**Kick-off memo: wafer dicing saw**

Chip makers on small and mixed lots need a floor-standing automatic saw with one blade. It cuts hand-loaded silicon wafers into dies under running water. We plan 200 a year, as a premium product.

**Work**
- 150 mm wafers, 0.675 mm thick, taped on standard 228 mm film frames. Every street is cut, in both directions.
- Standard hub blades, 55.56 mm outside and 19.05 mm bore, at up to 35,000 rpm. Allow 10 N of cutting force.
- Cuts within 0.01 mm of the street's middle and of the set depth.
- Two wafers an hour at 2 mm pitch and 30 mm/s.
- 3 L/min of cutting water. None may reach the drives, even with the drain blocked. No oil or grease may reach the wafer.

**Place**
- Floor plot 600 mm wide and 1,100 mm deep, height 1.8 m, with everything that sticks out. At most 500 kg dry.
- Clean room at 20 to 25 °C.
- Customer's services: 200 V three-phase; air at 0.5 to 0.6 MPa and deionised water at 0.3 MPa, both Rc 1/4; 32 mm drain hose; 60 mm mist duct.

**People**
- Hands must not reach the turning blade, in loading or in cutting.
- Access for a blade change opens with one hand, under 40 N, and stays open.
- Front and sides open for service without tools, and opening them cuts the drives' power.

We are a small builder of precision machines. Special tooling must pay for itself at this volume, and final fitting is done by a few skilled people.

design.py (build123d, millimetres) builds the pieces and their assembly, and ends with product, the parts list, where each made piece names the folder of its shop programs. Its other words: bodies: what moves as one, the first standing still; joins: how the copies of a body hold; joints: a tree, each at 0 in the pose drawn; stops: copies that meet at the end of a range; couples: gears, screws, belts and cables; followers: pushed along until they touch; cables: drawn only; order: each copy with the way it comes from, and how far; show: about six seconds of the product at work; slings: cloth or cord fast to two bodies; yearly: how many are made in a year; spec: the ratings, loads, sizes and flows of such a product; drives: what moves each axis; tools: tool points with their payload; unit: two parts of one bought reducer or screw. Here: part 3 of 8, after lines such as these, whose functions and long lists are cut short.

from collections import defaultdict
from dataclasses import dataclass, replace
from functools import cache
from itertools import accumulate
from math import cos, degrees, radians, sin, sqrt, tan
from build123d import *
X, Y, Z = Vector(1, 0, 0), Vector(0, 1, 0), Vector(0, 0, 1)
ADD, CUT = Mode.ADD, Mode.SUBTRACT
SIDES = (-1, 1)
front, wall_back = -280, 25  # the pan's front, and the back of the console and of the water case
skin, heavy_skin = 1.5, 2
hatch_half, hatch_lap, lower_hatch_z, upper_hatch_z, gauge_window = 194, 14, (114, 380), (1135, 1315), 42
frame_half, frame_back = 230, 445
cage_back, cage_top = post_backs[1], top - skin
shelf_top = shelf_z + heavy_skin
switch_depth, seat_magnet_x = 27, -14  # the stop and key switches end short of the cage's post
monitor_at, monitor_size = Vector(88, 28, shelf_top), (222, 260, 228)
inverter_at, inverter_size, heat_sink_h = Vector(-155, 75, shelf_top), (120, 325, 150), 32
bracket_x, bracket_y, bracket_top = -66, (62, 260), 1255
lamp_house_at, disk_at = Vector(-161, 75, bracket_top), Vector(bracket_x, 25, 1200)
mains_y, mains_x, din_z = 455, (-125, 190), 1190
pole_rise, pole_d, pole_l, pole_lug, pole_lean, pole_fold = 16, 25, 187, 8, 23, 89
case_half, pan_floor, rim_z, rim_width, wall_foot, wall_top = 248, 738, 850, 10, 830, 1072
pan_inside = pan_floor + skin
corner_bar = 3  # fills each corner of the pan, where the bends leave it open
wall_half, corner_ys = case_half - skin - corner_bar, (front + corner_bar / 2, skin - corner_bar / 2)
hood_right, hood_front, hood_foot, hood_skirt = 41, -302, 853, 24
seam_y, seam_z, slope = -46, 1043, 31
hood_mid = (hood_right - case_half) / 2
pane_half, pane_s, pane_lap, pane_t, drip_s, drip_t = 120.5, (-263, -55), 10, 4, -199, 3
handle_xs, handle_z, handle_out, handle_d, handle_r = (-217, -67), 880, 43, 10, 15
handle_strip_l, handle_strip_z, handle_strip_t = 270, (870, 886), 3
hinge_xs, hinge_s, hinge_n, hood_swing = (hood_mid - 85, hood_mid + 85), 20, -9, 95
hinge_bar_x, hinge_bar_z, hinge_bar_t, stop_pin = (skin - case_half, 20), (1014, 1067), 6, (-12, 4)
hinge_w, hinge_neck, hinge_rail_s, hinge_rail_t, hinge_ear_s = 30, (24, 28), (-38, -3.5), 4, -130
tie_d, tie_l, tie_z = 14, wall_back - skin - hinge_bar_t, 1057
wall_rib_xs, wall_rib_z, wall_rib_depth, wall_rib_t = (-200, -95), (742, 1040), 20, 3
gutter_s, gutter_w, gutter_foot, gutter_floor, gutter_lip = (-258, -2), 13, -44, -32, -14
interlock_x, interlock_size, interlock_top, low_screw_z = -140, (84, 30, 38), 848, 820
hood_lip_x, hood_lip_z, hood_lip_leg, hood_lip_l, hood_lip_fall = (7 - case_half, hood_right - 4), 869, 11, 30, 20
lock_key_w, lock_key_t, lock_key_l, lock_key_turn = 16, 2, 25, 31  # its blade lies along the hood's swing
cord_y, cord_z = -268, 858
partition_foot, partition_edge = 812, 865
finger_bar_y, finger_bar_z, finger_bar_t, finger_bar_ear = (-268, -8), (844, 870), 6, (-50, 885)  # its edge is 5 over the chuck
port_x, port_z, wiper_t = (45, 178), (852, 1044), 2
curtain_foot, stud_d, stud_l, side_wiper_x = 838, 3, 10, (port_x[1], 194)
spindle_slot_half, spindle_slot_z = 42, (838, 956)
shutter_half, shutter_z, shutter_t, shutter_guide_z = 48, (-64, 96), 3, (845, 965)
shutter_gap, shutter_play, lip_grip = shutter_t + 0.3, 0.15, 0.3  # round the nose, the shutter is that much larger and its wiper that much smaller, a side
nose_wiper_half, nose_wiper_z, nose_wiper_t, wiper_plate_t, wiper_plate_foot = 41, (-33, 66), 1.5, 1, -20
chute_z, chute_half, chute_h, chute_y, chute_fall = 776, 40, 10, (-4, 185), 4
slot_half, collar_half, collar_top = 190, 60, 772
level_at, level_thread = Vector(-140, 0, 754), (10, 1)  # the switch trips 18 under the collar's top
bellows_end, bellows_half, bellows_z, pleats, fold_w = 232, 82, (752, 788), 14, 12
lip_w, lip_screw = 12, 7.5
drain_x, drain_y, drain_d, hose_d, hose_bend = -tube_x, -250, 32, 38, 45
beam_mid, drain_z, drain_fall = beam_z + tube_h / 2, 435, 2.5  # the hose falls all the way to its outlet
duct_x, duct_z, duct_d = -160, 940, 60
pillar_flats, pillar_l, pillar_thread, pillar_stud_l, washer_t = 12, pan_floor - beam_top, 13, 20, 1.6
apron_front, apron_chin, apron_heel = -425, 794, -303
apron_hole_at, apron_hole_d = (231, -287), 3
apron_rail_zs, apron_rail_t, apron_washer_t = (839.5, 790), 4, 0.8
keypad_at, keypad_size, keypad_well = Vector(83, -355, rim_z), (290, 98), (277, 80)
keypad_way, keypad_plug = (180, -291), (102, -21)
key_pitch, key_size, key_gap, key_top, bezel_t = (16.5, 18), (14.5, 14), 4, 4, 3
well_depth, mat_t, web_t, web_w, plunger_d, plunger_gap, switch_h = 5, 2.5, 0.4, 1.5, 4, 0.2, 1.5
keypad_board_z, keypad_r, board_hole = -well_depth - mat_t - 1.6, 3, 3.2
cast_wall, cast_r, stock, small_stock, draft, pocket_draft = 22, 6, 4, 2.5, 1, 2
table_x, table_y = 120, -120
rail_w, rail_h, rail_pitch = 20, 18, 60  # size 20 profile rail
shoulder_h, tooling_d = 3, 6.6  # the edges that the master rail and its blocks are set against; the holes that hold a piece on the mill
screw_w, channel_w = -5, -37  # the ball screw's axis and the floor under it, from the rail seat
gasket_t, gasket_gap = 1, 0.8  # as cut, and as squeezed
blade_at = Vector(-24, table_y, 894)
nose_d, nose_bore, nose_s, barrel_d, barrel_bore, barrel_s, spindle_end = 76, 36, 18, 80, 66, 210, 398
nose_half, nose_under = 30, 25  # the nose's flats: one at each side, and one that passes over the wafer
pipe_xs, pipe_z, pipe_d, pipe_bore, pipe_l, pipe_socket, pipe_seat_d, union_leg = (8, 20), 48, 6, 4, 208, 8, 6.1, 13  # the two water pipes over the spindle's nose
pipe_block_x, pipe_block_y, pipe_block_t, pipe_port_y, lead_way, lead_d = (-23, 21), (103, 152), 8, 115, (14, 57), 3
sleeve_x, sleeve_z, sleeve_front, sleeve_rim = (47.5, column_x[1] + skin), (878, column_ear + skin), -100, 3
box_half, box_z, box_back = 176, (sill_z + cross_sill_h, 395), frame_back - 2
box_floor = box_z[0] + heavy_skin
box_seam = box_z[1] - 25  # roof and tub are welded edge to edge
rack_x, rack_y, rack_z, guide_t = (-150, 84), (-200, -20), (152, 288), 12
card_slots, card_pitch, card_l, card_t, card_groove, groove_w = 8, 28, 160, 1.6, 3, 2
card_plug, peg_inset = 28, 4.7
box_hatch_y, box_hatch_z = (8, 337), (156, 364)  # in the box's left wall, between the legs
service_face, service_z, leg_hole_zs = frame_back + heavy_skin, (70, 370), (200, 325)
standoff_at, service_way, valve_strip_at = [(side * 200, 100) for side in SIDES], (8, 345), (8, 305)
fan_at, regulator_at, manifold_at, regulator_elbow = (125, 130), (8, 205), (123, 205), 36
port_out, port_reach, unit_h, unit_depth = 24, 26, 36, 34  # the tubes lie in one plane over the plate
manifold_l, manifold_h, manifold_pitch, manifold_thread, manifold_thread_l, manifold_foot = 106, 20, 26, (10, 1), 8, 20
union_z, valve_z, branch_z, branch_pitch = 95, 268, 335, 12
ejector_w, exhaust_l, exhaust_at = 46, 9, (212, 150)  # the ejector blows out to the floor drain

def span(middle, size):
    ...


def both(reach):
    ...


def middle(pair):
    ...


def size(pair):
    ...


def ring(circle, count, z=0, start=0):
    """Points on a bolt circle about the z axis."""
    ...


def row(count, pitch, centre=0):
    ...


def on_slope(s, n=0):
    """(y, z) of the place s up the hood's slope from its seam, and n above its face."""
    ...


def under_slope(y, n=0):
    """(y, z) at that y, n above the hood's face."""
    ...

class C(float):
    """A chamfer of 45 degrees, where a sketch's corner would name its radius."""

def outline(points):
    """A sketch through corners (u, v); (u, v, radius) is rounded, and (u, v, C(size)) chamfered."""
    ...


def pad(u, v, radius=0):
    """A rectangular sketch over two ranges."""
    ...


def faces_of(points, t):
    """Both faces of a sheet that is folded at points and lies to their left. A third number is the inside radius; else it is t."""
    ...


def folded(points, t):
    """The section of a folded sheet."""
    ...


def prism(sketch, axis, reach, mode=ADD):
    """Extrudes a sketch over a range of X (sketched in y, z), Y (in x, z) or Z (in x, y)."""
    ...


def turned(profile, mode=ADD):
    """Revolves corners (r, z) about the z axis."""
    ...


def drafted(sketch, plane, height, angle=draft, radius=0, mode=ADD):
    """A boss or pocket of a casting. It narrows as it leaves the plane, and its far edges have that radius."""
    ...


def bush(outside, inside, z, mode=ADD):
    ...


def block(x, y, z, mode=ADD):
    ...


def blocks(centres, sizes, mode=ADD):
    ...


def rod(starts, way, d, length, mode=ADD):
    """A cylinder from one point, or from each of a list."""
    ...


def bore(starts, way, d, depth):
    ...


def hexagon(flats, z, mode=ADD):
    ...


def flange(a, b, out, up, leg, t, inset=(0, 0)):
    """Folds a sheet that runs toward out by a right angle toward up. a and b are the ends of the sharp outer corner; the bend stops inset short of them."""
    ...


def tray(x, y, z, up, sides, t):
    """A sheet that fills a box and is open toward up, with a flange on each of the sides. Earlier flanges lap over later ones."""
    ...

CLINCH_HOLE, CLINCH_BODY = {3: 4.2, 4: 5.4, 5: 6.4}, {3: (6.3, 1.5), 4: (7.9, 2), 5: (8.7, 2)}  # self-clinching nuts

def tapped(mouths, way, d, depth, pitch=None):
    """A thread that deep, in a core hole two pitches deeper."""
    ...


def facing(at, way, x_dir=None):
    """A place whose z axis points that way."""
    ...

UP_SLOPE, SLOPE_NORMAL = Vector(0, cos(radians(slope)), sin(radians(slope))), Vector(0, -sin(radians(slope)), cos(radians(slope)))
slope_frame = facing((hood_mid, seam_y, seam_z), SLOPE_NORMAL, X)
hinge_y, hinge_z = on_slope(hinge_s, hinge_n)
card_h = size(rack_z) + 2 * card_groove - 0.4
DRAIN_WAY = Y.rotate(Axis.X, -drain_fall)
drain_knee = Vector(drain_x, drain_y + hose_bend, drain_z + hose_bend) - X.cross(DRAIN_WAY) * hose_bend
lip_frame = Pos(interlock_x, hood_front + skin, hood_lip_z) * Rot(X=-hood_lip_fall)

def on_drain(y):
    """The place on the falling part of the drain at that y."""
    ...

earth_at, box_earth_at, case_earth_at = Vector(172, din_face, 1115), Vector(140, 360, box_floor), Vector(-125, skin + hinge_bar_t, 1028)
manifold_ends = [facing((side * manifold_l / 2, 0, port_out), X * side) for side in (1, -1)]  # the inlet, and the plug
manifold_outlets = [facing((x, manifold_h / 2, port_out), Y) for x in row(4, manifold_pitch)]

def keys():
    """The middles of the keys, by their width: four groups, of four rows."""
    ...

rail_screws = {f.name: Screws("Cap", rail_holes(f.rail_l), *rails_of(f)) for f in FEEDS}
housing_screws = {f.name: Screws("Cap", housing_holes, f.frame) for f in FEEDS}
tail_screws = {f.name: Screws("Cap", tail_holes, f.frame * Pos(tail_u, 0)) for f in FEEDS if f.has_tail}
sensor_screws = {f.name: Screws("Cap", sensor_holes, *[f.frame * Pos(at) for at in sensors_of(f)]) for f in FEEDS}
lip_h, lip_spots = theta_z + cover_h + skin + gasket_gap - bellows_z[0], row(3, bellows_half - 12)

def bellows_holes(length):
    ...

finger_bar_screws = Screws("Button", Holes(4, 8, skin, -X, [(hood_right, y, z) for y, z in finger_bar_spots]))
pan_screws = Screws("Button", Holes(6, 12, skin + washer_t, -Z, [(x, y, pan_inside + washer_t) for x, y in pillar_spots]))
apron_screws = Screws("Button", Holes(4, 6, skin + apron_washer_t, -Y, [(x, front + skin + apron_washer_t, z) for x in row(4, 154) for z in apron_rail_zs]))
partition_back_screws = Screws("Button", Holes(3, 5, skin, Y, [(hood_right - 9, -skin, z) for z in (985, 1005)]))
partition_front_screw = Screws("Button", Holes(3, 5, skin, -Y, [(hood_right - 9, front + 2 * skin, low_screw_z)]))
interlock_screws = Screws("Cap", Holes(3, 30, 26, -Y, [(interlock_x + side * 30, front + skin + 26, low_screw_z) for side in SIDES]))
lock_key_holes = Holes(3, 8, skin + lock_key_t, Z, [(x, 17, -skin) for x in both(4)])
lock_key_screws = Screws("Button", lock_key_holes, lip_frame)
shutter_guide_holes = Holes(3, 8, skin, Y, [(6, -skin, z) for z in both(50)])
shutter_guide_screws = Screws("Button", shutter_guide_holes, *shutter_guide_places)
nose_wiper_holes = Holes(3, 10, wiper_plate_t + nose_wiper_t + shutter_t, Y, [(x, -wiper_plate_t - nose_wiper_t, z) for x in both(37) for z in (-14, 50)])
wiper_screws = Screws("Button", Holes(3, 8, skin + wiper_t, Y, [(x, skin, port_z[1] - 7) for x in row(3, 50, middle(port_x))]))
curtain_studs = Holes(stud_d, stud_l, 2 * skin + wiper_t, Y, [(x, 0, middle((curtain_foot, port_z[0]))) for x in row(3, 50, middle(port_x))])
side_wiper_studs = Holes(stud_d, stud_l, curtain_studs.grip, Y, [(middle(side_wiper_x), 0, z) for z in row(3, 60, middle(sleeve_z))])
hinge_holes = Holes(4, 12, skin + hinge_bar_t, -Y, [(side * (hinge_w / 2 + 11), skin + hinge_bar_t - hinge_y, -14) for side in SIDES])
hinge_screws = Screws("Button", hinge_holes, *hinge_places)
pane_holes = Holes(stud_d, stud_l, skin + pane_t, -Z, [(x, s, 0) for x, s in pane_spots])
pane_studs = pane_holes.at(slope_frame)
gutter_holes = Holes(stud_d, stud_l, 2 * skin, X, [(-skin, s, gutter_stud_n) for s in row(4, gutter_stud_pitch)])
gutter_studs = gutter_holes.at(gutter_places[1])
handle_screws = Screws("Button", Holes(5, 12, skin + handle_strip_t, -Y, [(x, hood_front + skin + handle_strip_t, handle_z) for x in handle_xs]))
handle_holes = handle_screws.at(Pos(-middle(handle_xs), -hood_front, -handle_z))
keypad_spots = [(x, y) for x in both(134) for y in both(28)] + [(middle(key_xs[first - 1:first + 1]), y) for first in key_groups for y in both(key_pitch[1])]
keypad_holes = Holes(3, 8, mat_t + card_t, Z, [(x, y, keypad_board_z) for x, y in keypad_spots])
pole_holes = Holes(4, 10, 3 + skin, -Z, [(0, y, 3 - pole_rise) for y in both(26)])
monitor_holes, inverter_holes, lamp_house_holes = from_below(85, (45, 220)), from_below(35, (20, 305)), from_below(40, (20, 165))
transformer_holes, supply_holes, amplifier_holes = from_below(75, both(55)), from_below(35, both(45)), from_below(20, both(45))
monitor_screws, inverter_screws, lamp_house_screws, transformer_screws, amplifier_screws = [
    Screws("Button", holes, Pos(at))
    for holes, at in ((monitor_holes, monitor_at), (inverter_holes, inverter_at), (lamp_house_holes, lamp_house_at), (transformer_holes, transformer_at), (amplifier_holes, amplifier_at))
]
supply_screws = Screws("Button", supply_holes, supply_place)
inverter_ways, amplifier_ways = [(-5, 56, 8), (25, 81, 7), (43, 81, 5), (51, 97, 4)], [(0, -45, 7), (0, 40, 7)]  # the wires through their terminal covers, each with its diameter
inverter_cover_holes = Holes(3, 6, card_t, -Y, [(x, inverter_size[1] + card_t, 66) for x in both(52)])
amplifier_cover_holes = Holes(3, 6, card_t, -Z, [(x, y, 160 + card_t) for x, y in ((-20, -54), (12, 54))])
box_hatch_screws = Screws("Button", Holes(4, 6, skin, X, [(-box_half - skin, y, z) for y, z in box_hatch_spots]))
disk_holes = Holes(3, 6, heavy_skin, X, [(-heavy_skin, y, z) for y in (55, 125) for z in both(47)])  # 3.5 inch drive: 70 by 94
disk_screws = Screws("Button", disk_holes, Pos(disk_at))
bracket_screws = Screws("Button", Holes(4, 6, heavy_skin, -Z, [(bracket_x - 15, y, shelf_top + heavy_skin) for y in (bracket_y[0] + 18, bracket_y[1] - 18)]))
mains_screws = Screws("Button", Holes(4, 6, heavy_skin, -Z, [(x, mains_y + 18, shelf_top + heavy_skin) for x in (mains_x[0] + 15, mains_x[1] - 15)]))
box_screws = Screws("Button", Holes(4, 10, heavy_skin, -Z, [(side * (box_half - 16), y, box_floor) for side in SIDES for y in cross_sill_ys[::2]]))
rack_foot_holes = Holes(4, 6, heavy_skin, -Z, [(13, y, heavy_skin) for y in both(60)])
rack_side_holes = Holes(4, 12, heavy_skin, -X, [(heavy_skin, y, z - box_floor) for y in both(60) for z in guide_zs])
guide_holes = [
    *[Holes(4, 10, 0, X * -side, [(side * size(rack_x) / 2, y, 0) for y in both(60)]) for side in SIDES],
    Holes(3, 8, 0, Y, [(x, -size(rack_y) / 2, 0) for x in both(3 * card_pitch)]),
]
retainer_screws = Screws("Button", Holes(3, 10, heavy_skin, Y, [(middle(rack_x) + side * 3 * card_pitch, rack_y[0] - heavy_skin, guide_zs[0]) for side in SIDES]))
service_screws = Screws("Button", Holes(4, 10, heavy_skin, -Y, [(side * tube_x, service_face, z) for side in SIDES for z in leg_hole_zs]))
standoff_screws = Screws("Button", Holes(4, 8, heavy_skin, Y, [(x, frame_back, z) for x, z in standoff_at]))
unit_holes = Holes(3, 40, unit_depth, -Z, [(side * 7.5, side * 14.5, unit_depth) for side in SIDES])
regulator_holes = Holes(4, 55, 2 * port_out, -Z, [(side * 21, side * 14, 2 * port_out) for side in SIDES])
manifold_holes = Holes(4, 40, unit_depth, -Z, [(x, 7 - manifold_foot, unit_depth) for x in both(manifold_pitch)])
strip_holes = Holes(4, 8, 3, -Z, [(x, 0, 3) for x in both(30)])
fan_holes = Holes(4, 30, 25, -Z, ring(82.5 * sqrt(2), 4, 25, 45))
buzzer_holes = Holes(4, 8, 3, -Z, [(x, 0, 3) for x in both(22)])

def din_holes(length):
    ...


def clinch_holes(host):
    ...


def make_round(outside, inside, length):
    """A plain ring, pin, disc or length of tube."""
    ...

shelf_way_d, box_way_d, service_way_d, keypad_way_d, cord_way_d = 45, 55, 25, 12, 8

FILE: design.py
def make_key_switch():
    with BuildPart() as part:
        turned([(0, -switch_depth), (11, -switch_depth), (11, 0), (12, 0), (12, 18, C(1)), (6.1, 18), (6.1, 0), (0, 0)])
    return part.part


def make_key_bezel():
    with BuildPart() as part:
        turned([(12, 0), (15, 0), (15, 8), (13, 11), (12, 11)])
    return part.part


def make_key():
    """The lock's barrel, with the key in it."""
    with BuildPart() as part:
        rod((0, 0, 0), Z, 12, 19)
        prism(outline([(-4, 19), (4, 19), (4, 23), (10, 27, 4), (10, 42, 7), (-10, 42, 7), (-10, 27, 4), (-4, 23)]), X, both(1))
        bore((-1, 0, 37), X, 4, 2)
    return part.part


def make_volume_pot():
    with BuildPart() as part:
        turned([(0, -22), (8, -22), (8, 0), (9, 0), (9, 3), (3.05, 3), (3.05, -4), (0, -4)])
    return part.part


def make_stop_switch():
    with BuildPart() as part:
        turned([(0, -switch_depth), (11, -switch_depth), (11, 1), (14.5, 1), (14.5, 13), (8.1, 13), (8.1, 1), (0, 1)])
    return part.part


def make_stop_button():
    with BuildPart() as part:
        turned([(0, 5), (8, 5), (8, 17), (18, 17), (18, 25, 2), (10, 27.5), (0, 27.5)])
    return part.part


def make_pole_foot():
    """The signal pole's folding foot; the pivot lies along y."""
    with BuildPart() as part:
        prism(pad(both(14), both(32), 5), Z, (-pole_rise, 3 - pole_rise))
        prism(outline([(-8, 3 - pole_rise), (8, 3 - pole_rise), (7, 7, 6), (-7, 7, 6)]), Y, span(0, pole_lug))
        rod((0, -11, 0), Y, 6, 22)
        pole_holes.clear()
    return part.part


def make_pole():
    """Its rounded end is slotted over the foot's lug."""
    with BuildPart() as part:
        turned([(0, -pole_d / 2), (pole_d / 2, -pole_d / 2, 12), (pole_d / 2, pole_l), (0, pole_l)])
        block(both(pole_d), span(0, pole_lug + 0.1), both(pole_d / 2), CUT)
        bore((0, -pole_d, 0), Y, 6.1, 2 * pole_d)
    return part.part


def make_pole_lamp():
    with BuildPart() as part:
        turned([(0, pole_l), (13, pole_l), (17, pole_l + 8), (17, pole_l + 58, 6), (0, pole_l + 58)])
    return part.part


# ================================================================ units on the shelf
def make_monitor():
    wide, deep, high = monitor_size
    with BuildPart() as part:
        prism(pad(span(0, wide), (0, high), 4), Y, (0, deep))
        with BuildSketch(Plane.XZ):
            with Locations((0, 134)):
                RectangleRounded(190, 148, 4)
        with BuildSketch(Plane.XZ.offset(-14)):
            with Locations((0, 134)):
                RectangleRounded(170, 128, 10)
        loft(mode=CUT)
        block(span(0, wide), (0, 2), (40, 42), CUT)
        block((-70, 100), (0, 2.5), (10, 30), CUT)
        block((-69, 99), (0, 2.5), (11, 29))  # the flap over the controls
        block((70, 99), (0, 1.5), (18, 22), CUT)
        bore((45, 0, 20), Y, 4, 1.5)
        block((-98, -80), (-3, 0), (14, 26))
        bore([(x, 0, z) for x in both(wide / 2 - 9) for z in (52, high - 9)], Y, 6, 3)
        with BuildSketch(Plane.XZ.offset(-22)):
            add(pad(both(wide), (-10, high + 10)))
            add(pad(span(0, wide - 3), (-5, high - 1.5), 3), mode=CUT)
        extrude(amount=-1.5, mode=CUT)  # the seam between bezel and case
        prism(outline([(deep - 70, high), (deep, high), (deep, high - 45)]), X, both(wide), CUT)
        blocks([(x, 120, high) for x in row(14, 12)], (4, 90, 5), CUT)
        blocks([(x, y, 170) for x in span(0, wide) for y in row(9, 12, 120)], (5, 4, 50), CUT)
        monitor_holes.tap()
    return part.part


def make_monitor_tube():
    with BuildPart() as part:
        prism(pad(both(84.5), span(134, 127), 10), Y, (8, 14))
        fillet(part.edges().group_by(Axis.Y)[0], 5)
    return part.part


def make_inverter():
    wide, deep, high = inverter_size
    with BuildPart() as part:
        prism(pad(span(0, wide), (heat_sink_h, high), 2), Y, (0, deep))
        block(both(38), (0, 1.5), (42, 70), CUT)
        rod((-36, 0, 88), -Y, 9, 3)
        rod([(-wide / 2, y, 62) for y in (25, deep - 25)], -X, 8, 2.5)  # the heads of the cover's screws
        blocks([(x, y, high) for x in row(9, 11) for y in (235, 290)], (4, 40, 5), CUT)
        blocks([(x, deep, 56) for x in row(8, 12)], (8, 4, 14), CUT)  # terminals
        inverter_cover_holes.tap()
    return part.part


def make_inverter_cover():
    """Over the terminals at its back; each wire has a hole of its own."""
    with BuildPart() as part:
        deep = inverter_size[1]
        prism(pad(both(58), (44, 106), 3), Y, (deep, deep + card_t))
        for x, z, d in inverter_ways:
            bore((x, deep, z), Y, d + 2, card_t)
        inverter_cover_holes.clear()
    return part.part


def make_inverter_heat_sink():
    wide, deep, _ = inverter_size
    with BuildPart() as part:
        block(span(0, wide), (0, deep), (0, heat_sink_h))
        blocks([(x, deep / 2, heat_sink_h / 2) for x in row(14, 8) if abs(abs(x) - abs(inverter_holes.seats[0][0])) > 4], (5, deep, heat_sink_h - 8), CUT)
        inverter_holes.tap()
    return part.part


def make_lamp_house():
    with BuildPart() as part:
        prism(pad(both(53), (0, 62), 3), Y, (0, 185))
        rod((53, 30, 32), X, 22, 18)
        rod((22, 0, 32), -Y, 16, 9)  # brightness
        block((-32, -18), (-3, 0), (22, 42))
        blocks([(-53, y, 32) for y in row(7, 9, 60)], (5, 4, 36), CUT)
        blocks([(x, 140, 62) for x in row(8, 10)], (4, 60, 4), CUT)
        lamp_house_holes.tap()
    return part.part


def make_disk_drive():
    with BuildPart() as part:
        block((0, 25.4), (5, 145), both(50.8))
        block((23.9, 25.4), (20, 130), both(38), CUT)
        disk_holes.tap()
    return part.part


def make_disk_bezel():
    with BuildPart() as part:
        block((0, 25.4), (0, 5), both(50.8))
        block((7, 11), (0, 4), both(45), CUT)
        block((5, 14), (0, 2), both(16), CUT)
        block((16, 21), (-3, 0), (-38, -24))
    return part.part


def make_unit_bracket():
    """Carries the disk drive on its side, and the lamp house over the inverter."""
    with BuildPart() as part:
        prism(folded([(bracket_x - 25, shelf_top), (bracket_x, shelf_top), (bracket_x, bracket_top), (lamp_house_at.X - 54, bracket_top)], heavy_skin), Y, bracket_y)
        for screws in (bracket_screws, disk_screws, lamp_house_screws):
            screws.clear()
    return part.part


def make_mains_plate():
    with BuildPart() as part:
        prism(folded([(mains_y, 1290), (mains_y, shelf_top), (mains_y + 30, shelf_top)], heavy_skin), X, mains_x)
        mains_screws.clear()
        clinch_holes("Mains plate-1")
    return part.part


def make_mains_inlet():
    """A round connector with four pins; its hub is held by a ring nut."""
    with BuildPart() as part:
        turned([(0, -10), (10, -10), (10, 0), (17, 0), (17, 3), (15, 3), (15, 19), (13, 19), (13, 5), (0, 5)])
        rod(ring(14, 4, 5, 45), Z, 3, 11)
    return part.part


def make_earth_stud():
    with BuildPart() as part:
        rod((0, 0, -4), Z, 5, 18)
        hexagon(8, (0, 4))
        prism(pad(both(5), (-5, 16), 3), Z, (4, 5.5))
        hexagon(8, (5.5, 10))
    return part.part


def make_terminal_strip():
    with BuildPart() as part:
        block(both(35), both(12), (0, strip_holes.grip))
        block(both(25), both(12), (strip_holes.grip, 20))
        blocks([(x, y, 20) for x in row(8, 6) for y in both(7)], (4.5, 10, 12), CUT)
        strip_holes.clear()
    return part.part


def make_buzzer():
    with BuildPart() as part:
        prism(pad(both(28), both(6), 5), Z, (0, buzzer_holes.grip))
        turned([(0, 0), (15, 0), (15, 16, 1), (2.5, 16), (2.5, 13), (0, 13)])
        buzzer_holes.clear()
    return part.part


def make_din_rail(length):
    """Top-hat rail, 35 x 7.5."""
    with BuildPart() as part:
        block(span(0, length), (0, 7.5), span(0, 35))
        block(span(0, length), (1, 7.5), span(0, 25), CUT)
        blocks([(0, 3.25, z) for z in span(0, 31)], (length, 6.5, 4), CUT)
        din_holes(length).clear()
    return part.part


@cache
def make_rail_unit(wide, high, deep, nose):
    """A device that clips on the top-hat rail, with a narrower nose on its body."""
    with BuildPart() as part:
        block(span(0, wide), (4, deep), span(0, high))
        block(span(0, wide), (deep, deep + nose), both(22.5))
        block(span(0, wide), (6.5, 7.5), both(17.5), CUT)
        block(span(0, wide), (4, 6.5), both(14), CUT)
        bore([(x, deep, z) for x in row(int(wide // 15), 15) for z in both(high / 2 - 7)], -Y, 6, 5)
    return part.part


def make_main_breaker():
    """Its toggle stands out through the rear panel."""
    with BuildPart() as part:
        add(make_rail_unit(54, 85, 58, 16))
        prism(outline([(74, -4), (80, 4), (80, 10), (74, 10)]), X, both(22))
    return part.part


# ================================================================ electronics box and services
def make_box_tub():
    with BuildPart() as part:
        tray(both(box_half), (front, box_back), (box_z[0], box_seam), Z, [X, -X], heavy_skin)
        for screws in (box_screws, transformer_screws, supply_screws, amplifier_screws):
            screws.clear()
        opening = [span(middle(reach), size(reach) - 2 * hatch_lap) for reach in (box_hatch_y, box_hatch_z)]
        prism(pad(*opening, 8), X, (-box_half, heavy_skin - box_half), CUT)
        clinch_holes("Box tub-1")
    return part.part


def make_box_hatch():
    """Over the terminals of the supply and the transformer."""
    with BuildPart() as part:
        prism(pad(box_hatch_y, box_hatch_z, 4), X, (-box_half - skin, -box_half))
        box_hatch_screws.clear()
    return part.part


box_ways = [(130, -160), (125, 280)]


def make_box_roof():
    with BuildPart() as part:
        tray(both(box_half), (front, box_back), (box_seam, box_z[1]), -Z, [X, -X], heavy_skin)
        bore([(x, y, box_z[1]) for x, y in box_ways], -Z, box_way_d, heavy_skin)
    return part.part


def make_rack_side():
    with BuildPart() as part:
        prism(folded([(0, rack_z[1] + guide_t - box_floor), (0, 0), (22, 0)], heavy_skin), Y, span(0, size(rack_y)))
        rack_foot_holes.clear()
        rack_side_holes.clear()
    return part.part


def make_card_guide():
    """The grooves stop short of the back, where the cards come to rest. Air rises through the windows between them."""
    with BuildPart() as part:
        wide, deep = size(rack_x), size(rack_y)
        Box(wide, deep, guide_t)
        with BuildSketch(Plane.XY.offset(guide_t / 2)):
            with Locations(*[(x, card_l / 2 - deep / 2 - 1) for x in row(card_slots, card_pitch)]):
                SlotCenterToCenter(card_l + 2, groove_w, rotation=90)
        extrude(amount=-card_groove, mode=CUT)
        with BuildSketch():
            with GridLocations(card_pitch, 0, card_slots - 1, 1):
                RectangleRounded(14, deep - 50, 5.5)
        extrude(amount=guide_t, both=True, mode=CUT)
        for holes in guide_holes:
            holes.tap()
    return part.part


def make_card_retainer():
    with BuildPart() as part:
        block(rack_x, (rack_y[0] - heavy_skin, rack_y[0]), (rack_z[0] - guide_t, rack_z[0] + 5))
        retainer_screws.clear()
    return part.part


def make_controller_board():
    with BuildPart() as part:
        block(span(0, card_l), span(0, card_h), (0, card_t))
        bore((peg_inset - card_l / 2, -card_plug, 0), Z, 3, card_t)  # for the supply plug's peg
    return part.part


def make_stepper_board():
    return make_controller_board()


def make_card():
    """A bought card, with its plugs at the front edge."""
    with BuildPart() as part:
        block(span(0, card_l), span(0, card_h), (0, card_t))
        blocks([(7 - card_l / 2, y, card_t + 5) for y in both(card_plug)], (12, 44, 10))
        blocks([(x, y, card_t + 2) for x in row(4, 30, 10) for y in row(3, 36)], (20, 24, 4))
    return part.part


def make_transformer():
    with BuildPart() as part:
        block(both(90), both(65), (0, 12))
        block(both(90), both(40), (12, 172))
        for x in row(3, 60):
            prism(pad(span(x, 54), both(62), 15), Z, (47, 137))
        block(both(70), both(12), (172, 190))
        transformer_holes.tap()
    return part.part


def make_supply():
    with BuildPart() as part:
        block(both(48), both(60), (0, 190))
        blocks([(x, 0, 190) for x in row(9, 9)], (4, 80, 4), CUT)
        blocks([(x, y, z) for x in both(48) for y in row(7, 14) for z in (55, 135)], (4, 5, 60), CUT)
        block(both(36), (-68, -60), (150, 176))  # terminals
        blocks([(x, -68, 163) for x in row(7, 10)], (7, 8, 18), CUT)
        supply_holes.tap()
    return part.part


def make_amplifier():
    with BuildPart() as part:
        block(both(30), both(62), (0, 160))
        blocks([(30, y, 90) for y in row(10, 11)], (16, 6, 140), CUT)
        blocks([(-12, -62, z) for z in (30, 75, 120)], (14, 16, 32))  # plugs
        amplifier_holes.tap()
        amplifier_cover_holes.tap()
    return part.part


def make_amplifier_cover():
    """Over the terminals in its top; the fins stay open."""
    with BuildPart() as part:
        prism(pad((-28, 20), both(60), 3), Z, (160, 160 + card_t))
        for x, y, d in amplifier_ways:
            bore((x, y, 160), Z, d + 2, card_t)
        amplifier_cover_holes.clear()
    return part.part


def make_service_plate():
    with BuildPart() as part:
        prism(pad(both(frame_half), service_z, 4), Y, (frame_back, service_face))
        for screws in (service_screws, standoff_screws):
            screws.clear()
        clinch_holes("Service plate-1")
        for (x, z), d in ((fan_at, 86), (service_way, service_way_d)):
            bore((x, frame_back, z), Y, d, heavy_skin)
    return part.part


def make_fan():
    with BuildPart() as part:
        prism(pad(both(46), both(46), 5), Z, (0, 25))
        bush(87, 36, (0, 25), CUT)
        with PolarLocations(31, 7):
            with Locations(Pos(Z=12.5) * Rot(X=40)):
                Box(29, 20, 1.2)
        fan_holes.clear()
    return part.part


def make_regulator():
    """Filter bowl below, knob above, gauge in front; the air enters by an elbow from below."""
    with BuildPart() as part:
        prism(pad(both(26), (0, 2 * port_out), 3), Y, both(20))
        with BuildPart(mode=Mode.PRIVATE) as stack:
            turned([(0, -105), (5, -105), (5, -96), (22, -96, 14), (22, 0), (14, 0), (14, 30), (17, 30), (17, 58, 3), (0, 58)])
        add(facing((0, 0, port_out), Y) * stack.part)
        rod((0, 0, 2 * port_out), Z, 38, 18)
        bore((0, 0, 2 * port_out + 18), -Z, 33, 2)
        rod((-34, 0, port_out), X, 12, regulator_elbow + 34)
        rod((regulator_elbow, 8, port_out), -Y, 14, 28)
        bore((-34, 0, port_out), X, 8, 8)
        bore((regulator_elbow, -20, port_out), Y, 8, 8)
        regulator_holes.clear()
    return part.part


def make_air_manifold():
    """One gallery feeds the spindle's bearings and the three air valves."""
    with BuildPart() as part:
        prism(pad(span(0, manifold_l), (-manifold_foot, manifold_h / 2), 2), Z, (0, unit_depth))
        d, pitch = manifold_thread
        bore(manifold_ends[1].position, X, d - pitch, manifold_l)
        for end, way in zip(manifold_ends, (-X, X)):
            bore(end.position, way, d, manifold_thread_l)
        bore([outlet.position for outlet in manifold_outlets], -Y, 5, manifold_h / 2)
        manifold_holes.clear()
    return part.part


def make_manifold_plug():
    with BuildPart() as part:
        turned([(0, -6), (manifold_thread[0] / 2, -6), (manifold_thread[0] / 2, 0), (7, 0), (7, 3, C(0.5)), (0, 3)])
        hexagon(5, (-2, 3), CUT)
    return part.part


def push_in_ports(xs, side, tube):
    """Sockets for that tube, on the upper or the lower side of a unit."""
    rod([(x, 0, port_out) for x in xs], Y * side, tube + 4, port_reach)
    bore([(x, side * port_reach, port_out) for x in xs], Y * -side, tube, 7)


@cache
def make_service_unit(wide, head, inlet=6, outlet=6, xs=(0,)):
    """A valve, switch or ejector: a body with its ports below and above, and its coil or head in front."""
    with BuildPart() as part:
        prism(pad(span(0, wide), span(0, unit_h), 2), Z, (0, unit_depth))
        push_in_ports(xs, -1, inlet)
        push_in_ports(xs, 1, outlet)
        prism(pad(span(0, wide - 2), both(11), 5), Z, (unit_depth, unit_depth + head))
        hexagon(10, (unit_depth + head, unit_depth + head + 4))
        unit_holes.clear()
    return part.part


def make_ejector():
    """Made for wet work: it has no filter or silencer, and what it draws leaves by the port in its side."""
    with BuildPart() as part:
        add(make_service_unit(ejector_w, 18, 6, 4, span(0, manifold_pitch)))
        rod((-ejector_w / 2, 0, port_out), -X, 12, exhaust_l)
        bore((-ejector_w / 2 - exhaust_l, 0, port_out), X, 8, 7)
    return part.part


def make_tube_branch(outlet):
    with BuildPart() as part:
        prism(pad(both(12), span(0, unit_h), 2), Z, (0, port_out))
        rod(unit_holes.mouths, Z, 6.5, unit_depth)
        prism(outline([(-6, -16), (6, -16), (12, 0), (12, 14), (-12, 14), (-12, 0)]), Z, span(port_out, 12))
        push_in_ports((0,), -1, 6)
        push_in_ports(both(branch_pitch / 2), 1, outlet)
        unit_holes.clear()
    return part.part


def make_union():
    """A bulkhead union: Rc 1/4 outside, push-in inside."""
    with BuildPart() as part:
        rod((0, 0, 0), -Z, 20, 22)
        hexagon(24, (0, 14))
        bore((0, 0, 14), -Z, 13.16, 12)
        bore((0, 0, 2), -Z, 8, 24)
    return part.part


# ================================================================ water case
def make_pan():
    """The left wall rises to carry the hood; the right one ends in a rim. A bar is welded into each corner, and all seams are welded through."""
    with BuildPart() as part:
        bend = 2 * skin
        block(both(case_half), (front, skin), (pan_floor, pan_inside))
        blocks([(side * case_half, y, pan_floor) for side in SIDES for y in corner_ys], (2 * (case_half - wall_half), corner_bar, 2 * skin), CUT)
        for side in SIDES:
            flange((side * case_half, front, pan_floor), (side * case_half, wall_back, pan_floor), X * side, Z, rim_z - pan_floor, skin, (bend, wall_back + skin))
        for y, out, z in ((front, -Y, rim_z), (skin, Y, wall_foot)):
            flange((-wall_half, y, pan_floor), (wall_half, y, pan_floor), out, Z, z - pan_floor, skin)
        block((case_half - skin, case_half), (front, 0), (rim_z - bend, rim_z), CUT)
        block((case_half - skin, case_half), (-2, 0), (rim_z - 5, rim_z), CUT)
        flange((case_half, front + corner_bar + 0.2, rim_z), (case_half, -2, rim_z), Z, -X, rim_width, skin)
        cheek = [(front, rim_z), (wall_back, rim_z), (wall_back, wall_top), (0, wall_top), under_slope(0, -skin), on_slope(0, -skin), on_slope(0, -hood_skirt - 2), under_slope(front, -hood_skirt - 2)]
        prism(outline(cheek), X, (-case_half, skin - case_half))
        block(both(slot_half - skin), span(table_y, 2 * (collar_half - skin)), (pan_floor, pan_inside), CUT)
        block(span(blade_at.X, 2 * chute_half + 0.2), (0, skin), (chute_z, chute_z + chute_h + 0.3), CUT)
        bore((drain_x, drain_y, pan_floor), Z, drain_d - 2 * skin, skin)
        bore((-case_half, cord_y, cord_z), X, cord_way_d, skin)
        bore(level_at, Y, level_thread[0] + 0.2, skin)
        for screws in (pan_screws, apron_screws):
            screws.clear()
        clinch_holes("Pan-1")
    return part.part


def make_pan_corner():
    with BuildPart() as part:
        block(span(0, corner_bar), span(0, corner_bar), (0, rim_z - pan_floor))
    return part.part


def make_drip_chute():
    """Lies under all of the spindle's nose that Y draws behind the wall, and leads what gets past the wiper back into the pan."""
    with BuildPart() as part:
        prism(folded([(-chute_half, chute_h), (-chute_half, 0), (chute_half, 0), (chute_half, chute_h)], skin), Y, chute_y)
    return part.part


def make_level_switch():
    """Its prism looks into the pan, along z; a sealing ring lies in its head."""
    with BuildPart() as part:
        r = level_thread[0] / 2
        turned([(0, -16), (2.5, -16), (2.5, -12), (r, -12), (r, 0), (4, 0), (4, 8), (0, 12)])
        hexagon(14, (0, 4))
    return part.part


def make_slot_collar():
    """Two of these stand round the slot through which the theta post rises."""
    with BuildPart() as part:
        prism(folded([(skin - slot_half, -collar_half), (slot_half, -collar_half), (slot_half, collar_half)], skin), Z, (0, collar_top - pan_inside))
    return part.part


def make_bellows_plate():
    """Stands on the pan's floor; the bellows is screwed to its flange, which points to +x."""
    with BuildPart() as part:
        high = bellows_z[0] + lip_h - gasket_gap - pan_inside
        prism(folded([(lip_w, high), (0, high), (0, 0)], skin), Y, both(bellows_half))
        bore([(lip_screw, y, high) for y in lip_spots], -Z, CLINCH_HOLE[3], skin)
    return part.part


def make_back_wall():
    with BuildPart() as part:
        bend, lap = 2 * skin, skin + 0.2
        block((skin - case_half, case_half - bend), (0, skin), (wall_foot, wall_top - bend))
        flange((case_half, 0, rim_z), (case_half, 0, wall_top), X, Y, wall_back, skin, (0, bend))
        flange((skin - case_half, 0, wall_top), (case_half - lap, 0, wall_top), Z, Y, wall_back, skin, (0, bend - lap))
        for side in SIDES:
            block((side * wall_half, side * case_half), (0, skin), (wall_foot, rim_z), CUT)
        prism(pad(port_x, port_z, 2), Y, (0, skin), CUT)
        prism(pad(span(blade_at.X, 2 * spindle_slot_half), spindle_slot_z, 10), Y, (0, skin), CUT)
        bore((duct_x, 0, duct_z), Y, duct_d - 2 * skin, skin)
        for screws in (shutter_guide_screws, hinge_screws):
            screws.clear()
        clinch_holes("Back wall-1")
        bore(curtain_studs.seats + side_wiper_studs.seats, Y, stud_d, skin)
    return part.part


def make_wall_rib():
    """Stands behind the wall, from the pan's floor up to the hinge bar, and takes a push on the open hood."""
    with BuildPart() as part:
        (foot, crown), under = wall_rib_z, hinge_bar_z[0]
        prism(outline([(0, foot), (8, foot), (wall_rib_depth, 900), (wall_rib_depth, crown, C(8)), (hinge_bar_t, crown), (hinge_bar_t, under), (0, under)]), X, span(0, wall_rib_t))
    return part.part


def make_gutter():
    """Lies under each skirt of the hood: its lip keeps the spray from the gap, and what gets past runs down into the pan.

    The right one hangs on the partition's studs; the left one is plug-welded to the pan through the same holes.
    """
    with BuildPart() as part:
        prism(folded([(gutter_w, gutter_lip), (gutter_w, gutter_floor), (0, gutter_floor), (0, gutter_foot)], skin), Y, span(0, size(gutter_s)))
        gutter_holes.clear()
    return part.part


def make_hood_head():
    """The fixed strip above the hood, with its cheek on the right."""
    with BuildPart() as part:
        end = (-seam_y - skin * sin(radians(slope))) / cos(radians(slope))
        prism(outline([on_slope(0), on_slope(0, -skin), on_slope(end, -skin), on_slope(end)]), X, (-case_half, hood_right - 2 * skin))
        flange((hood_right, *on_slope(0)), (hood_right, *on_slope(end - 2.5)), X, -SLOPE_NORMAL, 4, skin)
        low = on_slope(0, -hood_skirt - 2)
        prism(outline([on_slope(0, -2 * skin), low, (0, low[1]), under_slope(0, -2 * skin)]), X, (hood_right - skin, hood_right))
    return part.part


def make_partition():
    """Parts the cutting chamber from the loading bay; the chuck passes under it."""
    with BuildPart() as part:
        bend, y0 = 2 * skin, front + skin
        high = on_slope(0, -hood_skirt - 2)[1] - 1.5
        shoulder = on_slope(-3, -hood_skirt - 2)[0]
        edge = [(y0 + bend, partition_foot), (-254, partition_foot), (-235, partition_edge, 3), (-bend, partition_edge), (-bend, high), (shoulder, high), under_slope(y0 + bend, -hood_skirt - 2)]
        prism(outline(edge), X, (hood_right - skin, hood_right))
        flange((hood_right, 0, 975), (hood_right, 0, 1015), Y, -X, 16, skin)
        flange((hood_right, y0, partition_foot), (hood_right, y0, rim_z - 5), -Y, -X, 16, skin)
        partition_back_screws.clear()
        partition_front_screw.clear()
        finger_bar_screws.clear()
        bore(gutter_studs.seats, gutter_studs.way, stud_d, skin)
    return part.part


def make_finger_bar():
    """Hangs behind the partition's edge. Wafer and frame pass under it, and a finger doesn't."""
    with BuildPart() as part:
        (near, far), (foot, high), (ear_y, ear_z) = finger_bar_y, finger_bar_z, finger_bar_ear
        edge = [(near, foot, 3), (far, foot, 3), (far, ear_z, 3), (ear_y, ear_z, 3), (ear_y - 15, high, 3), (near, high, 3)]
        prism(outline(edge), X, (hood_right - skin - finger_bar_t, hood_right - skin))
        bore(finger_bar_screws.mouths, -X, finger_bar_screws.d, finger_bar_t)
    return part.part


def make_drain_stub():
    return make_round(drain_d, drain_d - 2 * skin, 35)


def make_drain_outlet():
    return make_round(drain_d, drain_d - 2 * skin, 90)


def make_duct_stub():
    return make_round(duct_d, duct_d - 2 * skin, 40)


def make_duct_outlet():
    return make_round(duct_d, duct_d - 2 * skin, 80)


hose_top, hose_end, duct_y = pan_floor - 8, cage_back - 25, (12, cage_back - 15)


def make_drain_hose():
    """Hangs from the pan, and turns aft into the left beam."""
    with BuildPart() as part:
        r, drop, pitch, cuff = hose_d / 2, hose_top - drain_z - hose_bend, 6, 28
        ribs = [p for k in range(int((drop - cuff) // pitch)) for p in ((r, -cuff - k * pitch), (r - 2, -cuff - k * pitch - 1.5), (r - 2, -cuff - k * pitch - 3), (r, -cuff - k * pitch - 4.5))]
        turned([(drain_d / 2, 0), (r, 0), *ribs, (r, -drop), (drain_d / 2, -drop)])
        with BuildSketch(Plane.XY.offset(-drop)):
            Circle(r)
            Circle(drain_d / 2, mode=CUT)
        revolve(axis=Axis((0, hose_bend, -drop), X), revolution_arc=90 - drain_fall)
        start, length = drain_knee - Vector(drain_x, drain_y, hose_top), (on_drain(hose_end).position - drain_knee).length
        rod(start, DRAIN_WAY, hose_d, length)
        bore(start, DRAIN_WAY, drain_d, length)
    return part.part


def make_pan_pillar():
    """Stands on a stud in the beam; the pan is screwed to its top."""
    with BuildPart() as part:
        hexagon(pillar_flats, (0, pillar_l))
        for z, way in ((0, Z), (pillar_l, -Z)):
            tapped((0, 0, z), way, 6, pillar_thread)
    return part.part

def make_wiper_strip():
    with BuildPart() as part:
        block(span(middle(port_x), size(port_x) + 8), (skin, 2 * skin), (sleeve_z[1] + 4, port_z[1] + 12))
        wiper_screws.clear()
    return part.part


def make_wiper():
    with BuildPart() as part:
        block(port_x, (2 * skin, 2 * skin + wiper_t), (sleeve_z[1], port_z[1] + 2))
        wiper_screws.clear()
    return part.part


curtain_x = span(middle(port_x), size(port_x) + 8)


def make_curtain():
    """Shuts the port under the sleeve."""
    with BuildPart() as part:
        block(curtain_x, (skin, skin + wiper_t), (curtain_foot, sleeve_z[0]))
        curtain_studs.clear()
    return part.part


def make_curtain_strip():
    with BuildPart() as part:
        block(curtain_x, (skin + wiper_t, curtain_studs.grip), (curtain_foot, port_z[0]))
        curtain_studs.clear()
    return part.part


side_wiper_z = (sleeve_z[0] + 1, sleeve_z[1] - 0.5)


def make_side_wiper():
    """Shuts the port beside the sleeve."""
    with BuildPart() as part:
        block((sleeve_x[1], side_wiper_x[1]), (skin, skin + wiper_t), side_wiper_z)
        side_wiper_studs.clear()
    return part.part


def make_side_wiper_strip():
    with BuildPart() as part:
        block(side_wiper_x, (skin + wiper_t, side_wiper_studs.grip), side_wiper_z)
        side_wiper_studs.clear()
    return part.part


def nose_outline(play):
    """The section of the spindle's nose, that much larger all round."""
    with BuildSketch() as sketch:
        Circle(nose_d / 2 + play)
        add(pad(both(nose_half + play), (-nose_under - play, nose_d)), mode=Mode.INTERSECT)
    return sketch.sketch


def make_shutter():
    """Rides up and down on the spindle's nose. It laps the slot in the back wall on the wet side, so that it drips into the pan."""
    with BuildPart() as part:
        prism(pad(both(shutter_half - 0.2), shutter_z, 3), Y, (0, shutter_t))
        prism(nose_outline(shutter_play), Y, (0, shutter_t), CUT)
        bore([(x, 0, pipe_z) for x in pipe_xs], Y, pipe_d + 1, shutter_t)
        bore((lead_way[0], 0, lead_way[1]), Y, lead_d + 2, shutter_t)
        nose_wiper_holes.clear()
    return part.part


def make_shutter_wiper():
    """Is stretched round the spindle's nose, the water pipes and the detector's lead, and strips the slurry off them as Y draws back."""
    with BuildPart() as part:
        prism(pad(both(nose_wiper_half), nose_wiper_z, 3), Y, (-nose_wiper_t, 0))
        prism(nose_outline(-lip_grip), Y, (-nose_wiper_t, 0), CUT)
        for spots, d in (([(x, pipe_z) for x in pipe_xs], pipe_d), ([lead_way], lead_d)):
            bore([(x, 0, z) for x, z in spots], -Y, d - lip_grip, nose_wiper_t)
        nose_wiper_holes.clear()
    return part.part


def make_wiper_plate():
    """Open below, where the chuck passes."""
    with BuildPart() as part:
        y = (-nose_wiper_t - wiper_plate_t, -nose_wiper_t)
        prism(pad(both(nose_wiper_half), (wiper_plate_foot, nose_wiper_z[1]), 3), Y, y)
        prism(nose_outline(3), Y, y, CUT)
        prism(pad(span(middle(pipe_xs), 24), (nose_under, lead_way[1] + 5), 3), Y, y, CUT)
        nose_wiper_holes.clear()
    return part.part


def make_shutter_guide():
    with BuildPart() as part:
        prism(outline([(0, 0), (12, 0), (12, 7), (-5, 7), (-5, shutter_gap), (0, shutter_gap)]), Z, span(0, size(shutter_guide_z)))
        shutter_guide_holes.tap()
    return part.part


@cache
def make_bellows(length):
    """A pleated way cover: an arch over the slot, along z. Each end frame has a lip for three screws. Its pleats deepen as it closes."""
    with BuildPart() as part:
        pleat_depth = sqrt(fold_w**2 - (length / (2 * pleats)) ** 2)
        for k in range(2 * pleats + 1):
            wide, high, t = bellows_half - pleat_depth * (k % 2), size(bellows_z) - pleat_depth * (k % 2), 1
            with BuildSketch(Plane.XY.offset(length * k / (2 * pleats))):
                Polygon((wide, 0), (wide, high), (-wide, high), (-wide, 0), (t - wide, 0), (t - wide, high - t), (wide - t, high - t), (wide - t, 0), align=None)
        loft(ruled=True)
        for z, out in ((0, -1), (length, 1)):
            block(both(bellows_half), (size(bellows_z) - 2, lip_h + skin), (z - out, z))
            block(both(bellows_half), (lip_h, lip_h + skin), (z, z + out * lip_w))
        bellows_holes(length).clear()
    return part.part


# ================================================================ hood
def make_hood():
    with BuildPart() as part:
        bend, lap = 2 * skin, skin + 0.2
        brow = under_slope(hood_front)
        length = (seam_y - hood_front) / cos(radians(slope))
        prism(folded([on_slope(-1), brow, (hood_front, hood_foot)], skin), X, (bend - case_half, hood_right - bend))
        block((lap - case_half, hood_right - lap), (hood_front, hood_front + skin), (hood_foot, brow[1] - 4))
        heel = front - skin
        cheek = outline([on_slope(-255, -bend), under_slope(hood_front, -bend), (hood_front, hood_foot), (heel, hood_foot), under_slope(heel, -hood_skirt), on_slope(-255, -hood_skirt)])
        for x, out in ((-case_half, -X), (hood_right, X)):
            flange((x, *on_slope(-2.5)), (x, *on_slope(2.5 - length)), out, -SLOPE_NORMAL, hood_skirt, skin)
            prism(cheek, X, sorted((x, x - out.X * skin)))
        extrude(slope_frame * pad(both(pane_half), pane_s, 2), skin, dir=-SLOPE_NORMAL, mode=CUT)
        bore(pane_studs.seats, pane_studs.way, stud_d, skin)
        handle_screws.clear()
    return part.part


def make_hood_window():
    with BuildPart() as part:
        prism(pad(both(pane_half + pane_lap + 2), (pane_s[0] - pane_lap - 2, pane_s[1] + pane_lap + 2), 4), Z, (-skin - pane_t, -skin))
        pane_holes.clear()
    return part.part


def make_drip_strip():
    with BuildPart() as part:
        block(both(pane_half), both(3), (-drip_t, 0))
    return part.part


def make_handle():
    with BuildPart() as part:
        reach = size(handle_xs) / 2
        with BuildLine():
            FilletPolyline((-reach, 0), (-reach, -handle_out), (reach, -handle_out), (reach, 0), radius=handle_r)
        with BuildSketch(Plane((-reach, 0, 0), z_dir=-Y)):
            Circle(handle_d / 2)
        sweep()
        handle_holes.tap()
    return part.part


def make_handle_strip():
    """Lies behind the hood's front, and spreads a hand's weight on the handle."""
    with BuildPart() as part:
        prism(pad(span(hood_mid, handle_strip_l), handle_strip_z, 2), Y, (hood_front + skin, hood_front + handle_screws.grip))
        handle_screws.clear()
    return part.part


def make_hinge_bar():
    """Lies behind the back wall, and takes the hinges' torque."""
    with BuildPart() as part:
        block(hinge_bar_x, (skin, skin + hinge_bar_t), hinge_bar_z)
        hinge_screws.clear()
        bore(case_earth_at, -Y, 5, hinge_bar_t)
    return part.part


def make_case_tie():
    """Reaches from the hinge bar to the cage, so that a push on the open hood passes by the pan."""
    with BuildPart() as part:
        turned([(3, 0), (tie_d / 2, 0, C(0.5)), (tie_d / 2, tie_l, C(0.5)), (3, tie_l)])
    return part.part


def make_hinge_rail():
    """Lies under the hood's upper edge; its two ears take the hinges' torque into the hood's skirts."""
    with BuildPart() as part:
        t, reach, deep = hinge_rail_t, (hood_right + case_half) / 2 - skin - 0.03, hood_skirt - skin - 1
        start, end = hinge_rail_s
        block(both(reach), hinge_rail_s, (-t, 0))
        ear = outline([(start, -10), (hinge_ear_s, -10, 3), (hinge_ear_s, -deep, 3), (start, -deep)])
        for side in SIDES:
            flange((side * reach, start, 0), (side * reach, end, 0), X * side, -Z, deep, t)
            prism(ear, X, sorted((side * reach, side * (reach - t))))
    return part.part


def make_hinge_base():
    """The fixed half of a concealed torque hinge; its pin lies along x. A second pin stops the arm."""
    reach, d = stop_pin
    with BuildPart() as part:
        block(both(hinge_w / 2 + 18), (-hinge_y - 5, -hinge_y), (-21, 5))
        for x in [span(side * (hinge_w / 2 + 2.5), 5) for side in SIDES]:
            prism(outline([(-4.5, -4.5), (-hinge_y - 5, -4.5), (-hinge_y - 5, 4.5), (-4.5, 4.5)]), X, x)
            prism(Rot(Z=slope) * pad((reach - 3, 4), (-4, d + 0.8), 2), X, x)
        rod((-hinge_w / 2, 0, 0), X, 5, hinge_w)
        rod(UP_SLOPE * reach + SLOPE_NORMAL * (d / 2) - X * (hinge_w / 2), X, d, hinge_w)
        hinge_holes.tap()
    return part.part


def make_hinge_arm():
    """The swan neck, its spoke and its leaf."""
    under, (inner, outer) = -hinge_n - skin - hinge_rail_t, hinge_neck
    with BuildPart() as part:
        with BuildSketch(Plane.YZ.offset(-hinge_w / 2)):
            with Locations(Rot(Z=slope)):
                Circle(outer)
                Circle(inner, mode=CUT)
                Polygon((0, 0), (-23, under), (-40, under), (-40, -40), (8, -40), align=None, mode=Mode.INTERSECT)
                Polygon((-50, under - 4), (-inner, under - 4), (-inner, under), (-50, under), align=None)
            with Locations(Rot(Z=slope + hood_swing)):
                Polygon((0, 0), (0.5 - outer, 0), (1 - outer, -4), (0, -4.9), align=None)
            Circle(5)
            Circle(2.55, mode=CUT)
        extrude(amount=hinge_w)
    return part.part


def make_hood_lip():
    """Takes the water that runs down inside the hood's front, and leads it over the pan's wall."""
    with BuildPart() as part:
        y, tip = hood_front + skin, (lip_frame * Pos(Y=hood_lip_l)).position
        prism(folded([(tip.Y, tip.Z), (y, hood_lip_z), (y, hood_lip_z - hood_lip_leg)], skin), X, hood_lip_x)
        lock_key_screws.clear()
    return part.part


lock_key_knee = Pos(Y=hood_lip_l + 1) * Rot(X=-lock_key_turn)


def make_interlock():
    """A spring locks the key in its slot, and a solenoid frees it."""
    with BuildPart() as part:
        wide, deep, high = interlock_size
        prism(pad(span(interlock_x, wide), (interlock_top - high, interlock_top), 3), Y, (front + skin, front + skin + deep))
        with Locations(lip_frame * lock_key_knee * Pos(0, lock_key_l / 2, lock_key_t / 2)):
            Box(lock_key_w + 2, lock_key_l + 3, lock_key_t + 4, mode=CUT)
        interlock_screws.clear(deep - interlock_screws.grip)
    return part.part


def make_lock_key():
    with BuildPart() as part:
        knee, tip = lock_key_knee.position, (lock_key_knee * Pos(Y=lock_key_l)).position
        prism(folded([(12, 0), (knee.Y, 0), (tip.Y, tip.Z)], lock_key_t), X, span(0, lock_key_w))
        with Locations(lock_key_knee * Pos(Y=lock_key_l - 6)):
            Box(8, 6, 3 * lock_key_t, mode=CUT)
        lock_key_holes.clear()
    return part.part


def make_hood_seal():
    with BuildPart() as part:
        block((2 - case_half, hood_right - 2), (hood_front - 2, hood_front + 6), (rim_z, hood_foot))
    return part.part


def make_cord_clip():
    with BuildPart() as part:
        block((-2, 0), both(15), both(13))
        prism(outline([(-2, 2), (-2, 5), (-10, 5, 3), (-10, -10), (-8, -10), (-8, 2)]), Z, both(7))
    return part.part


# ================================================================ apron and keypad
apron_section = [(front, rim_z), (apron_front, rim_z, 18), (apron_front, apron_chin, 12), (apron_heel, pan_floor), (front, pan_floor)]


def make_apron():
    with BuildPart() as part:
        prism(folded(apron_section, skin), X, both(case_half))
        prism(pad(span(keypad_at.X, keypad_well[0] + 1), span(keypad_at.Y, keypad_well[1] + 1), 2), Z, (rim_z - skin, rim_z), CUT)
        bore((*keypad_way, pan_floor), Z, keypad_way_d, skin)
        bore((*apron_hole_at, rim_z), -Z, apron_hole_d, skin)
    return part.part


def make_apron_end():
    with BuildPart() as part:
        prism(outline(faces_of(apron_section, skin)[1]), X, (0, skin))
    return part.part


def make_apron_rail():
    with BuildPart() as part:
        block(both(case_half - skin), (-apron_rail_t, 0), both(9))
        bore([(seat.X, 0, 0) for seat in apron_screws.seats[::2]], -Y, 4, apron_rail_t)
    return part.part


def keypad_outline():
    return pad(span(0, keypad_well[0]), span(0, keypad_well[1]), keypad_r)


def key_faces(play=0):
    with BuildSketch() as sketch:
        for wide, middles in keys().items():
            with Locations(*middles):
                RectangleRounded(wide + 2 * play, key_size[1] + 2 * play, 1.5 + play)
    return sketch.sketch


def make_keypad_bezel():
    with BuildPart() as part:
        prism(pad(span(0, keypad_size[0]), span(0, keypad_size[1]), 5), Z, (0, bezel_t))
        prism(keypad_outline(), Z, (-well_depth, 0))
        prism(key_faces(0.3), Z, (-well_depth, bezel_t), CUT)
        keypad_holes.tap()
    return part.part


def key_hollows():
    """One under each run of keys."""
    with BuildSketch() as sketch:
        for wide, middles in keys().items():
            with Locations(*middles):
                Rectangle(wide + 2 * web_w, key_size[1] + 2 * web_w)
        fillet(sketch.vertices(), 2.5)
    return sketch.sketch


def make_key_mat():
    """Each key hangs on a thin web, and its plunger stands clear of its switch: about 2.4 N press it."""
    with BuildPart() as part:
        under = -well_depth - mat_t
        prism(keypad_outline(), Z, (under, -well_depth))
        prism(key_faces(), Z, (-well_depth, key_top))
        chamfer(part.edges().group_by(Axis.Z)[-1], 0.5)
        prism(key_hollows(), Z, (under, -well_depth - web_t), CUT)
        rod([(x, y, under + switch_h + plunger_gap) for middles in keys().values() for x, y in middles], Z, plunger_d, mat_t - switch_h)
        keypad_holes.clear()
    return part.part


def make_keypad_board():
    with BuildPart() as part:
        prism(keypad_outline(), Z, (0, card_t))
        bore([(x, y, 0) for x, y in keypad_spots], Z, board_hole, card_t)
    return part.part


# ================================================================ base and feed axes
def feed_trough(feed, u):
    """The channel for a feed's screw, as it is cast over that range."""
    high = shoulder_h + stock + 2
    drafted(pad(u, both(feed.channel_half - stock), 12), Plane(feed.plane.origin + feed.plane.z_dir * high, feed.plane.x_dir, -feed.plane.z_dir), high - channel_w - stock, pocket_draft, cast_r, CUT)


def feed_sump(feed, u):
    """Where nothing stands in the channel, its floor is cast lower."""
    floor = Plane(feed.plane.origin + feed.plane.z_dir * (channel_w + stock), feed.plane.x_dir, -feed.plane.z_dir)
    drafted(pad(u, both(feed.channel_half - 12), 12), floor, 2 * stock, pocket_draft, cast_r, CUT)


def seat_cuts(feed, u, v):
    """What is milled off a bed, each as (u, v, floor): the master rail's seat, its shoulder, the channel, and the other rail's seat."""
    datum, half = rail_w / 2 - feed.gauge, feed.channel_half
    return [(u, (v[0], datum), 0), (u, (datum, -half), shoulder_h), (u, both(half), channel_w), (u, (-half, v[1]), 0)]


def feed_seat(feed, cuts):
    """Machines a bed for one feed axis, and taps it for all that stands on it."""
    for u, v, floor in cuts:
        extrude(feed.plane.offset(floor) * pad(u, v), 100, dir=feed.plane.z_dir, mode=CUT)
    for holes in bed_holes(feed):
        holes.tap()


def bed_holes(feed):
    return [screws[feed.name] for screws in (rail_screws, housing_screws, tail_screws, sensor_screws) if feed.name in screws]
